**To:** Bearing design
**Subject:** Kick-off: needle roller bearing for the gearbox's 30 mm shaft

The gearbox team needs a radial needle roller bearing for one end of a transmission shaft. The load there is high and there are only 5 mm between shaft and housing bore. Plan for 200,000 bearings a year.

**What it fits**
- Shaft: 30 h5, ground and hardened to at least 58 HRC over the bearing's length. Its end has a lead-in 2 mm long at 15 degrees.
- Housing: a plain 40 K7 bore. A shoulder and a snap ring hold the bearing endwise and will be set to suit its width, which may be up to 22 mm.
- Oil: a 3 mm drilling opens at the middle of the seat. Its angle round the bore differs between gearbox versions. The gearbox provides the seals.

**What it must do**
- Run for at least 1,000 hours at 4 kN and 3,000 rpm (ISO 281, 90 % reliability).
- Take 20 kN shock peaks from one known direction, with a static safety of at least 1.5 (ISO 76).
- Stand short runs at 8,000 rpm.
- Let the shaft slide 1 mm endwise as the gearbox warms. Another bearing locates the shaft.
- Have 0.015 to 0.05 mm of clearance on the shaft's diameter before it is pressed in, and not bind afterwards.
- Work in clean gear oil from -30 to 110 °C.

**How it is handled**
- It arrives as one unit. Nothing may fall out in transport, or when the shaft is withdrawn, in any attitude.
- The shaft goes in last, often horizontally, and the fitter can't see or reach the bearing. It must enter without jamming.

Processes and suppliers are open. Please come back with a layout, the rating sums, and a plain list of anything that falls short or still needs a test.

**Design reasoning**

**What the brief comes down to**

The life target is 1,000 h x 60 x 3,000 = 180 million turns at 4 kN. For the 20 kN peak I add a tenth and size the parts at 22 kN. The hard limits are the 5 mm of radial room and a shaft that enters blind.

**Dividing 5 mm of radial room**

1. **No inner ring.** The shaft is already hard and ground, so the needles run on it. With an inner ring of 1.5 mm wall and 2.5 mm rollers, only 1 mm would remain for the outer ring. Without one, the shaft also slides freely on the needles.

2. **A solid outer ring, not a drawn shell.** A 1 mm shell would leave room for thicker rollers. But the housing bore is plain, so the oil groove must be in the bearing, and a 0.5 mm groove would halve that shell right behind the rollers. I use 2.5 mm rollers and a raceway of 35.025 mm. The wall is then 2.49 mm, and 1.99 mm under the groove.

3. **A cage, not a full row.** Forty rollers would fit without a cage. At 8,000 rpm each would spin at about 52,000 rpm relative to the row, a surface speed of 6.8 m/s, and neighbours would rub at twice that. Loose rollers would also fall out with the shaft.

**How many needles, and how long**

4. **Twenty-four rollers, 2.5 x 15.8 mm.** This leaves cage bars 1.49 mm wide at the bore, more than their 1.1 mm thickness. Twenty-seven would leave 1.04 mm, too narrow to punch well.

5. **Ratings.** With 0.4 mm corners, 15.0 mm of each roller counts.
   - Static: 44 x (1 - 2.5/32.525) x 24 x 15.0 x 2.5 = 36.6 kN.
   - Dynamic: 1.1 x 80.6 x 15.0^(7/9) x 24^(3/4) x 2.5^(29/27) = 21.1 kN.
   - A bearing 16 mm wide, with rollers 4 mm shorter, would rate 26.8 kN static. That is a safety of 1.34 at 20 kN, too little. I settle on 20 mm.

6. **Crowned rollers.** The most loaded roller takes 4.6 times the mean share: 4.6 x 22,000/24 = 4.2 kN. Over 15 mm that gives a line pressure on the shaft of about 3,000 MPa, against the usual limit of 4,000. Sharp ends would raise it locally, so from 2.5 mm before each end the surface curves away, by about 6 microns a side where the 0.4 mm corner begins.

**A ring that guides, feeds and lets go of the grinding wheel**

7. **Two integral ribs, 16.1 mm apart.** They stop the rollers endwise with 0.3 mm of play. Their 33 mm bores centre the cage.

8. **Reliefs in the raceway corners,** 0.3 mm wide and 0.2 mm deep, let the wheel run out. The 15.5 mm land between them carries the whole 15.0 mm track, even of a roller pushed against a rib. With reliefs 0.5 mm wide, that roller would overhang the land by 0.1 mm. I estimate 4,600 MPa on the relief's edge then, at 22 kN and the widest clearance, over a few hundredths of a millimetre. That is above the 4,000 limit.

9. **An outside groove, 3.6 mm wide, and one 2 mm hole.** The groove meets the housing's drilling at any angle. The hole interrupts the raceway, so it is fitted away from the load.

10. **Through-hardened 100Cr6** for ring and rollers, at about 60 HRC, because both carry rolling contact.

**Holding a needle that the shaft no longer holds**

11. **A steel cage.** Polyamide would spring further, but it loses much of its stiffness in oil at 110 °C, and the bars are only 0.4 mm thick in the middle. I choose 16MnCr5, with a thin hard case over a tough core.

12. **Guide outside, catch inside.** The cage runs from 30.6 to 32.8 mm diameter. At their full-thickness ends the bars reach past the rollers' 32.525 mm pitch circle, so a roller bears on a flank and not on an edge. The middle of each bar is thinned to 31.4 mm outside, which passes oil.

13. **Two lips on each flank.** The window is 2.52 mm wide at the bore, so a roller would drop through it. The lips narrow it to 2.36 mm. With the shaft out, a roller drops 0.28 mm onto them, or 0.38 mm with the cage's 0.1 mm float, and still stands between the ribs. The lips are 5 mm apart, near mid-bar, where the bar springs most easily.

**Making 200,000 bearings and 4.8 million needles a year**

- **Outer ring:** turned from seamless tube, drilled, hardened, tumbled, ground, then superfinished on the raceway. The hole comes before hardening. The groove is shallow enough for a profiled insert.
- **Rollers:** cropped from wire, formed in one blow, hardened, ground with their crown, tumbled and superfinished. They are sorted in 2 micron bands.
- **Cage:** windows punched and shaved in flat strip, which is then sheared, rolled and welded. The seam crosses a window, so only the two end rings are welded and every bar stays whole. The step is turned and the outside ground while soft; then the cage is case-hardened, tumbled and phosphated.
- **Bought:** tube, strip, wire and oil. The rollers are a standard ISO 3096 size, so they could also be bought.

**Assembly, from the bore outward**

1. Gauge the raceway and choose the roller band that gives a bore of 30.020 to 30.033 mm.
2. Slide the empty cage in through a rib; it clears by 0.2 mm on the diameter.
3. Press each oiled roller outward through its window. The bars spring aside and close behind it.
4. Count the rollers, check retention and free running, gauge the bore, oil and wrap.

**Verdict on each target**

- **Shaft, housing and width:** met; 30 mm, 40 mm and 20 mm.
- **Life:** met by calculation. (21.1/4)^(10/3) = 255 million turns, or about 1,420 h.
- **20 kN peak:** the rating is met, at 36.6/20 = 1.83. The land also carries a roller pushed against a rib: the track then ends 7.5 + 0.15 = 7.65 mm from the middle, and the land at 7.75 mm. The contact at the track's ends is still to be tested.
- **8,000 rpm:** to be tested. I expect a limit near 14,000 rpm in oil.
- **Clearance before fitting:** met, 0.020 to 0.042 mm with the shaft's tolerance.
- **No binding once fitted:** not assured at the tightest fit, and still to be tested. The tightest fit has 0.018 mm of interference, and a rigid housing would pass all of it, and slightly more, to the raceway. The worst pair keeps only about 0.001 mm, which a shaft 3 K warmer than the ring uses up. The bore band must therefore move up before release; the brief leaves 0.008 mm for that. At the other extreme the ring has 0.018 mm of play in the K7 bore. Nothing but friction then stops it from creeping round and carrying the oil hole into the load, so that is to be tested too. If it creeps, the ring needs a stop against turning, which isn't in the model yet.
- **Endwise sliding:** met; nothing on the bearing stops the shaft.
- **Oil at any drilling angle:** met by the full groove; the flow is to be tested.
- **Temperature:** the steels stand it. The clearance at -30 °C is to be tested, since a light-alloy housing would shrink onto the ring. It would add about 0.023 mm of interference, enough to bind the worst pair, and at 110 °C sit about 0.041 mm looser. The gearbox team has yet to name the housing's material; for light alloy the fit must be reworked.
- **One unit:** met at drawn sizes; to be confirmed on every bearing, since the catch is small. Rolling may narrow the windows by about 0.05 mm, so the first cages are measured and the punches corrected.
- **Blind shaft entry:** not met if a roller tips, and still to be tested. The lead-in is 2 x tan 15° = 0.54 mm deep, against a level hang of 0.38 mm, or an estimated 0.45 mm with the widest lips. A roller that tips hangs about 0.55 mm at one end, and over 0.6 mm with the widest lips, which is more than the lead-in. An off-centre shaft must lift the top roller. The shaft's lead-in must therefore be made deeper before release, and the gearbox team has to agree to that. At the same 15 degrees, a length of 3 mm would give 0.80 mm of depth; how far off centre the shaft may then arrive has to be worked out with them. The model doesn't have this change, as it holds no shaft.
- **Volume:** the processes suit it; not costed.

Two more points are open in the cage. Pressing a roller in stresses the bars' core to an estimated 930 MPa in the tightest window, against about 1,000, so a bigger catch isn't available. A margin of 7 % on an estimate proves nothing: the stress must be worked out closely, and hardened cages tried. If bars yield or crack, the lips must be cut back, at the cost of catch. And the lips clear a running roller by only 0.03 mm when the cage is centred; with the cage fully to one side they can touch it lightly. The 8,000 rpm test must show whether that marks the rollers; if so, the cage needs less play in the ribs.

design.py (build123d, millimetres) builds the pieces and their assembly, and ends with product, the parts list, where each made piece names the folder of its shop programs. Its other words: bodies: what moves as one, the first standing still; joins: how the copies of a body hold; joints: a tree, each at 0 in the pose drawn; couples: gears, screws, belts and cables; order: each copy with the way it comes from, and how far; show: about six seconds of the product at work; stands: false if it is held, hung or bolted down; mounted: what a wall, door or bench holds; part_of: the larger machine; yearly: how many are made in a year; spec: the ratings, loads, sizes and flows of such a product.

FILE: design.py
"""Needle roller bearing 30 x 40 x 20: machined outer ring with two ribs, steel cage, no inner ring."""
from build123d import *


SHAFT_D = 30  # runs on a hardened, ground shaft 30 h5
OUTSIDE_D = 40  # seats in a housing bore 40 K7
WIDTH = 20
BORE_PLAY = 0.025  # 30 F6 under the rollers, +0.020 to +0.033: each gauged ring gets rollers of one 2 micron band

# Needle rollers, ISO 3096 size 2.5 x 15.8
ROLLERS = 24
ROLLER_D = 2.5
ROLLER_L = 15.8
ROLLER_CORNER_R = 0.4
CROWN = 0.008  # a side: the ends fall away in an arc, so that no edge bears
CROWN_L = 2.5
PITCH_D = SHAFT_D + BORE_PLAY + ROLLER_D

# Outer ring
RACE_D = PITCH_D + ROLLER_D
END_PLAY = 0.3  # rollers between the ribs and in the windows
RACE_W = ROLLER_L + END_PLAY
RIB_D = 33
RIB_CHAMFER = 0.5
LEAD_IN_L = 1.4  # cone that starts the ring in its housing
LEAD_IN_ANGLE = 10
EDGE_R = 0.7
GROOVE_W = 3.6
GROOVE_DEPTH = 0.5
RELIEF_W = 0.3  # run-out for the grinding wheel, under the rollers' corners even when they touch a rib; square where a form tool would round it
RELIEF_DEPTH = 0.2
OIL_HOLE_D = 2

# Cage: punched strip, rolled and ground outside; a flush weld closes each end ring at one window
CAGE_ID = 30.6
CAGE_W = 19
CAGE_PLAY = 0.2  # on the diameter, in the rib bores that centre it
CAGE_OD = RIB_D - CAGE_PLAY  # past the pitch circle: both ends of each bar guide the roller on a flank
CAGE_EDGE_R = 0.2  # as tumbled
STEP_D = 31.4  # the middle of each bar is thinned from outside, to pass oil and keep the lips off the running roller
STEP_W = 10  # at its floor, between flanks of 45 degrees
STEP_R = 0.4
WINDOW_W = ROLLER_D + 0.02  # at the cage's bore; the walls are radial, so it widens outward
WINDOW_CORNER_R = 0.5
LIP_GAP = ROLLER_D - 0.14  # at the bore, shaved to +-0.03; with the shaft out the roller drops 0.3 onto two lips on each bar
LIP_L = 1.5
LIP_SPACING = 5  # near the middle of the bar, where it springs aside most easily
LIP_RAMP = 0.5

# These rollers rate 21 kN dynamic (ISO 281) and 37 kN static (ISO 76); a steady load stays under half of the first
PEAK_LOAD = 22000


def make_outer_ring():
    """Channel section that opens inward; the origin is its middle."""
    with BuildPart() as ring:
        with BuildSketch(Plane.XZ) as section:
            with Locations((RIB_D / 2, 0)):
                Rectangle((OUTSIDE_D - RIB_D) / 2, WIDTH, align=(Align.MIN, Align.CENTER))
            chamfer(section.vertices().group_by(Axis.X)[0], RIB_CHAMFER)
            outside = section.edges().sort_by(Axis.X)[-1]
            chamfer(outside.vertices(), LEAD_IN_L, angle=LEAD_IN_ANGLE, reference=outside)
            fillet(section.vertices().group_by(Axis.X)[-2], EDGE_R)
            # Raceway between the ribs, with a relief in each corner
            Rectangle(RACE_D, RACE_W, mode=Mode.SUBTRACT)
            with GridLocations(0, RACE_W - RELIEF_W, 1, 2):
                Rectangle(RACE_D + 2 * RELIEF_DEPTH, RELIEF_W, mode=Mode.SUBTRACT)
            # Oil groove
            with BuildLine():
                arc = SagittaArc((OUTSIDE_D / 2, -GROOVE_W / 2), (OUTSIDE_D / 2, GROOVE_W / 2), GROOVE_DEPTH)
                Line(arc @ 1, arc @ 0)
            make_face(mode=Mode.SUBTRACT)
        revolve(axis=Axis.Z)
        # Oil hole from the groove to the raceway
        with BuildSketch(Plane.ZX):
            Circle(OIL_HOLE_D / 2)
        extrude(amount=OUTSIDE_D / 2, mode=Mode.SUBTRACT)
    return ring.part


def window_outline(diameter):
    """Corners of a cage window (across, along); it widens in step with the diameter."""
    wall, lip = (width / 2 * diameter / CAGE_ID for width in (WINDOW_W, LIP_GAP))
    near, far = (LIP_SPACING - LIP_L) / 2, (LIP_SPACING + LIP_L) / 2
    quarter = [(wall, near - LIP_RAMP), (lip, near), (lip, far), (wall, far + LIP_RAMP), (wall, RACE_W / 2)]
    side = [(u, -v) for u, v in reversed(quarter)] + quarter
    return side + [(-u, -v) for u, v in side]


def make_cage():
    """Two end rings and a stepped bar between each pair of rollers; the origin is its middle."""
    with BuildPart() as window:
        for diameter in (SHAFT_D, RACE_D):
            with BuildSketch(Plane.YZ.offset(diameter / 2)) as outline:
                Polygon(*window_outline(diameter), align=None)
                rows = outline.vertices().group_by(Axis.Y)
                fillet(rows[0] + rows[-1], WINDOW_CORNER_R)
        loft(ruled=True)
    with BuildPart() as cage:
        with BuildSketch(Plane.XZ) as section:
            with Locations((CAGE_OD / 2, 0)):
                RectangleRounded((CAGE_OD - CAGE_ID) / 2, CAGE_W, CAGE_EDGE_R, align=(Align.MAX, Align.CENTER))
                depth = (CAGE_OD - STEP_D) / 2
                Trapezoid(STEP_W + 2 * depth, depth, 45, rotation=90, align=(Align.CENTER, Align.MIN), mode=Mode.SUBTRACT)
            fillet(section.vertices().sort_by_distance((STEP_D / 2, 0))[:2], STEP_R)
        revolve(axis=Axis.Z)
        with PolarLocations(0, ROLLERS):
            add(window.part, mode=Mode.SUBTRACT)
    return cage.part


def make_roller():
    """Crowned toward its flat ends, with rounded corners; the origin is its middle."""
    radius, end = ROLLER_D / 2, ROLLER_L / 2
    with BuildPart() as roller:
        with BuildSketch(Plane.XZ) as section:
            with BuildLine():
                track = Line((radius, CROWN_L - end), (radius, end - CROWN_L))
                upper = TangentArc(track @ 1, (radius - CROWN, end), tangent=(0, 1))
                lower = TangentArc(track @ 0, (radius - CROWN, -end), tangent=(0, -1))
                Polyline(upper @ 1, (0, end), (0, -end), lower @ 1)
            make_face()
            fillet(section.vertices().group_by(Axis.X)[1], ROLLER_CORNER_R)
        revolve(axis=Axis.Z)
    return roller.part


MIDDLE = Pos(0, 0, WIDTH / 2)
ROLLER_PLACES = {n: MIDDLE * place for n, place in enumerate(PolarLocations(PITCH_D / 2, ROLLERS), 1)}

if __name__ == "__main__":
    roller = make_roller()
    assembly = Compound(children=[
        MIDDLE * make_outer_ring(),  # Outer ring-1
        MIDDLE * make_cage(),  # Cage-1
        *[place * roller for place in ROLLER_PLACES.values()],  # Needle roller
    ])

product = {
    "name": "Needle roller bearing 30 x 40 x 20",
    "yearly": 200000,
    "part_of": "gearbox",
    "pieces": {
        "Outer ring": {"folder": "outer_ring", "material": "bearing steel 100Cr6", "finish": "steel"},
        "Cage": {"folder": "cage", "material": "case-hardening steel 16MnCr5", "finish": "blackened steel"},
        "Needle roller": {"folder": "needle_roller", "material": "bearing steel 100Cr6", "finish": "steel"},
    },
    "bodies": {
        "ring": ["Outer ring-1"],
        "cage": ["Cage-1"],
        **{f"roller {n}": [f"Needle roller-{n}"] for n in ROLLER_PLACES},
    },
    "joins": [[f"Needle roller-{n}", "Cage-1", "snap"] for n in ROLLER_PLACES],
    # The rollers have no pivots: they lie captive in the windows
    "joints": [
        {"name": "orbit", "type": "hinge", "on": "ring", "moves": "cage", "at": MIDDLE.position, "axis": [0, 0, 1]},
        *[{"name": f"spin {n}", "type": "hinge", "on": "cage", "moves": f"roller {n}", "at": place.position, "axis": [0, 0, 1]}
          for n, place in ROLLER_PLACES.items()],
    ],
    "couples": [
        {"follows": f"spin {n}", "drive": "orbit", "friction": True, "ratio": -RACE_D / ROLLER_D, "between": [f"Needle roller-{n}", "Outer ring-1"]}
        for n in ROLLER_PLACES
    ],
    # The empty cage slides in through a rib; each oiled roller is then pressed out from the bore, and the two bars spring aside
    "order": [
        {"put": ["Outer ring-1"]},
        {"put": ["Cage-1"], "from": [0, 0, 1], "travel": WIDTH + 5},
        *[{"put": [f"Needle roller-{n}"], "from": -place.x_axis.direction, "travel": 2 * ROLLER_D} for n, place in ROLLER_PLACES.items()],
    ],
    "show": [{"move": {"orbit": 360}, "seconds": 6, "steady": True}],
    # In use the ring is pressed into the housing
    "stands": False,
    "mounted": ["Outer ring-1"],
    "spec": {
        "size": [OUTSIDE_D, OUTSIDE_D, WIDTH],
        "grams": 67,
        # The shaft presses away from the oil hole; the roller under it takes 4.6 times the mean share, and the ring the whole
        "loads": [{"on": "Needle roller-19", "newtons": 4.6 * PEAK_LOAD / ROLLERS, "way": [0, -1, 0], "at": [0, -SHAFT_D / 2, WIDTH / 2]},
                  {"on": "Outer ring-1", "newtons": PEAK_LOAD, "way": [0, -1, 0], "at": [0, -RACE_D / 2, WIDTH / 2]}],
    },
}
